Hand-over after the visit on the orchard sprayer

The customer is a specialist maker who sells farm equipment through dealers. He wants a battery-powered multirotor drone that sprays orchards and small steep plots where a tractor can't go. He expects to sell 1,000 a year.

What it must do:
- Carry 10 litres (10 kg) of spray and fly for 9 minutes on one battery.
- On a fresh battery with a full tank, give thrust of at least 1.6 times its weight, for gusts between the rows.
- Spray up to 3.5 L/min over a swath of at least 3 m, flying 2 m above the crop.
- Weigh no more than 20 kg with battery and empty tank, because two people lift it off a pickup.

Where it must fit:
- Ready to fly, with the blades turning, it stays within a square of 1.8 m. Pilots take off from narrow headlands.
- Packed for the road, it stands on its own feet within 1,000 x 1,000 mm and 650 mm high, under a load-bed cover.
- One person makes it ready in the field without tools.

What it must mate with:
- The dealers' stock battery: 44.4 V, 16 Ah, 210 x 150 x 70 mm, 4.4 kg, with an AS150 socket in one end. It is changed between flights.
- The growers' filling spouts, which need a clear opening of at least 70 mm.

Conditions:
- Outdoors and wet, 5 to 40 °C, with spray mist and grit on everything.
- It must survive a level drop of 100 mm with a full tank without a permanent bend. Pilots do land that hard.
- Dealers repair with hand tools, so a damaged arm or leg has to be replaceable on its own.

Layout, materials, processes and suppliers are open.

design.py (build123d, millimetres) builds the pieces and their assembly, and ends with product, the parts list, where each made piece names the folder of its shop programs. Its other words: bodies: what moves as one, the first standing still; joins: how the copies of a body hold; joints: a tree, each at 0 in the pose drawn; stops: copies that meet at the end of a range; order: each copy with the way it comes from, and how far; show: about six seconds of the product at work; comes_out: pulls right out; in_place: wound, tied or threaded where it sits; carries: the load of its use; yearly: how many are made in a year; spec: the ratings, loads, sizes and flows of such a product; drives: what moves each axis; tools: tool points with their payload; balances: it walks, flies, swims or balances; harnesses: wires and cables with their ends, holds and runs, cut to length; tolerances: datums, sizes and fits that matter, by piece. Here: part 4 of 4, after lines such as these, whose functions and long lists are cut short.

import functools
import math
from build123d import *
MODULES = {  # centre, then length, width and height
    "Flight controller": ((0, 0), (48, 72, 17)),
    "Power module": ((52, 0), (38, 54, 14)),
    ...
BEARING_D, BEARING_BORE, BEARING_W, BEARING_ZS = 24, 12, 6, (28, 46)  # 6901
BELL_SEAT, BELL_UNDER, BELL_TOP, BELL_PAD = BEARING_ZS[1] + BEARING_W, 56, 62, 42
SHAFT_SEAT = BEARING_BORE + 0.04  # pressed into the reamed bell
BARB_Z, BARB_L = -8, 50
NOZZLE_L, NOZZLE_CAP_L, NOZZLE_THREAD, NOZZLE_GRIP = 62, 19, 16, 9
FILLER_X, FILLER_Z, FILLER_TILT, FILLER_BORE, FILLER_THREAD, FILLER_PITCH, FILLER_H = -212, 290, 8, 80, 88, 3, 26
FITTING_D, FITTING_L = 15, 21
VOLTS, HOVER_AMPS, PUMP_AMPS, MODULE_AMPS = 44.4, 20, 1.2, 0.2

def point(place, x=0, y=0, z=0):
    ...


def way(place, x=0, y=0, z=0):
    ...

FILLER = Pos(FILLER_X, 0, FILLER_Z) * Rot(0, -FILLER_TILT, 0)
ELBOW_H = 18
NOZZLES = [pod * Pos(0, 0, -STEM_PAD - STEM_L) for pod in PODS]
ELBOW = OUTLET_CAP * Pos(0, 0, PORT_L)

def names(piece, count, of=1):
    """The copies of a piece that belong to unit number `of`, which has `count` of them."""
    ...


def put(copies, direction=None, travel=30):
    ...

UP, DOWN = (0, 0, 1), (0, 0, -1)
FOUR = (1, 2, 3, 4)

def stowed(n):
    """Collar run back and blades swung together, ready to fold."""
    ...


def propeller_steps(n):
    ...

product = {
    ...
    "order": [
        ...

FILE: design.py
        {"group": "tank", "steps": [
            put("Tank-1"), put("Filler neck-1", way(FILLER, z=1)), put("Outlet neck-1", DOWN), put(names("Tank insert", 10)[:4], UP), put(names("Tank insert", 10)[4:], DOWN),
            put("Strainer-1", DOWN, 50), put("@outlet cap", DOWN), put("Sensor grommet-1", (1, 0, 0)), {"put": ["Level sensor-1"], "path": [(22, 0, 4), (160, 0, 66)]},
            put("Pump plate-1", DOWN, 70), put(names("Pump plate washer", 2), DOWN), put(names("Pump plate screw", 2), DOWN), put(["Pump-1", "Pump shaft-1"], DOWN, 60), put(names("Pump screw", 4), DOWN, 60),
            put("Hose tee-1", DOWN, 50), put("Hose tee-2", (0, -1, 0), 60), put("Hose tee-3", (0, 1, 0), 60), put("Flow meter-1", DOWN, 50), put(names("Fitting screw", 5), DOWN),
            put(names("Battery plate spacer", 4), UP), put("@battery plate", UP, 40), put(names("Battery plate washer", 4), UP), put(names("Battery plate screw", 4), UP)]},
        put("@tank", DOWN, 330), put(names("Tank sleeve", 4), DOWN, 40), put(names("Tank washer", 4), DOWN, 40), put(names("Tank bolt", 4), DOWN, 40),
        put("Avionics deck-1", UP), put(names("Deck screw", 4), UP), put(names("Module pad", 5), UP), put([f"{module}-1" for module in MODULES], UP),
        {"group": "filler cap", "steps": [put("Filler cap-1"), put("Filler seal-1", way(FILLER, z=-1)), put("Vent valve-1", way(FILLER, z=1))]},
        put("@filler cap", way(FILLER, z=1)),
        {"group": "shoulder", "steps": [put("Upper shell-1"), put(names("Shell insert", 4), UP), put("Canopy gasket-1", UP)]},
        put("@shoulder", UP, 90), put(names("Shell screw", 4, 2), UP, 60),
        {"group": "canopy", "steps": [put("Canopy-1"), put("Antenna plate-1", UP), put("GPS antenna-1", UP)]},
        put("@canopy", UP, 60), put(names("Canopy washer", 4), UP, 40), put(names("Canopy screw", 4), UP, 40),
        *[step for n in FOUR for step in propeller_steps(n)],
        put("Battery-1", (1, 0, 0), 260),
    ],
    "tolerances": {  # the press fit that centres the bell on its shaft
        "Motor bell": {"features": [{"at": (BEARING_BORE / 2, 0, BELL_UNDER), "size": "H7"}]},
        "Motor shaft": {"features": [{"at": (SHAFT_SEAT / 2, 0, BELL_UNDER), "size": "h6"}]},
    },
    "show": [
        {"move": {joint: value for n in FOUR for joint, value in stowed(n).items()}, "seconds": 0.7},
        {"move": {f"fold {n}": 100 for n in FOUR}, "seconds": 0.9},
        {"move": {f"fold {n}": 0 for n in FOUR}, "seconds": 0.9},
        {"move": {joint: 0 for n in FOUR for joint in stowed(n)}, "seconds": 0.7},
        {"move": {**{f"rotor {n}": 2880 * (-1) ** n for n in FOUR}, "pump": 2160}, "seconds": 3.8, "steady": True},
    ],
    "spec": {
        "grams": 16000,
        "volts": VOLTS, "watts": 3600, "run_hours": 0.15, "rpm": 3000, "use": "outdoor, wet", "celsius": [5, 40],
        "loads": [{"on": "Motor base-1", "newtons": 130, "way": UP}],  # full thrust of one rotor
        "flows": [  # first and last passage; hoses, pump, meter and tees lie between them
            {"of": "water", "bar": 0, "in": point(FILLER, z=FILLER_H / 2), "out": point(ELBOW, 0, FITTING_L - 1, ELBOW_H)},
            {"of": "water", "bar": 4, "in": point(NOZZLES[0], 1 - BARB_L, 0, BARB_Z), "out": point(NOZZLES[0], z=6 - NOZZLE_L - NOZZLE_CAP_L)},
        ],
    },
}
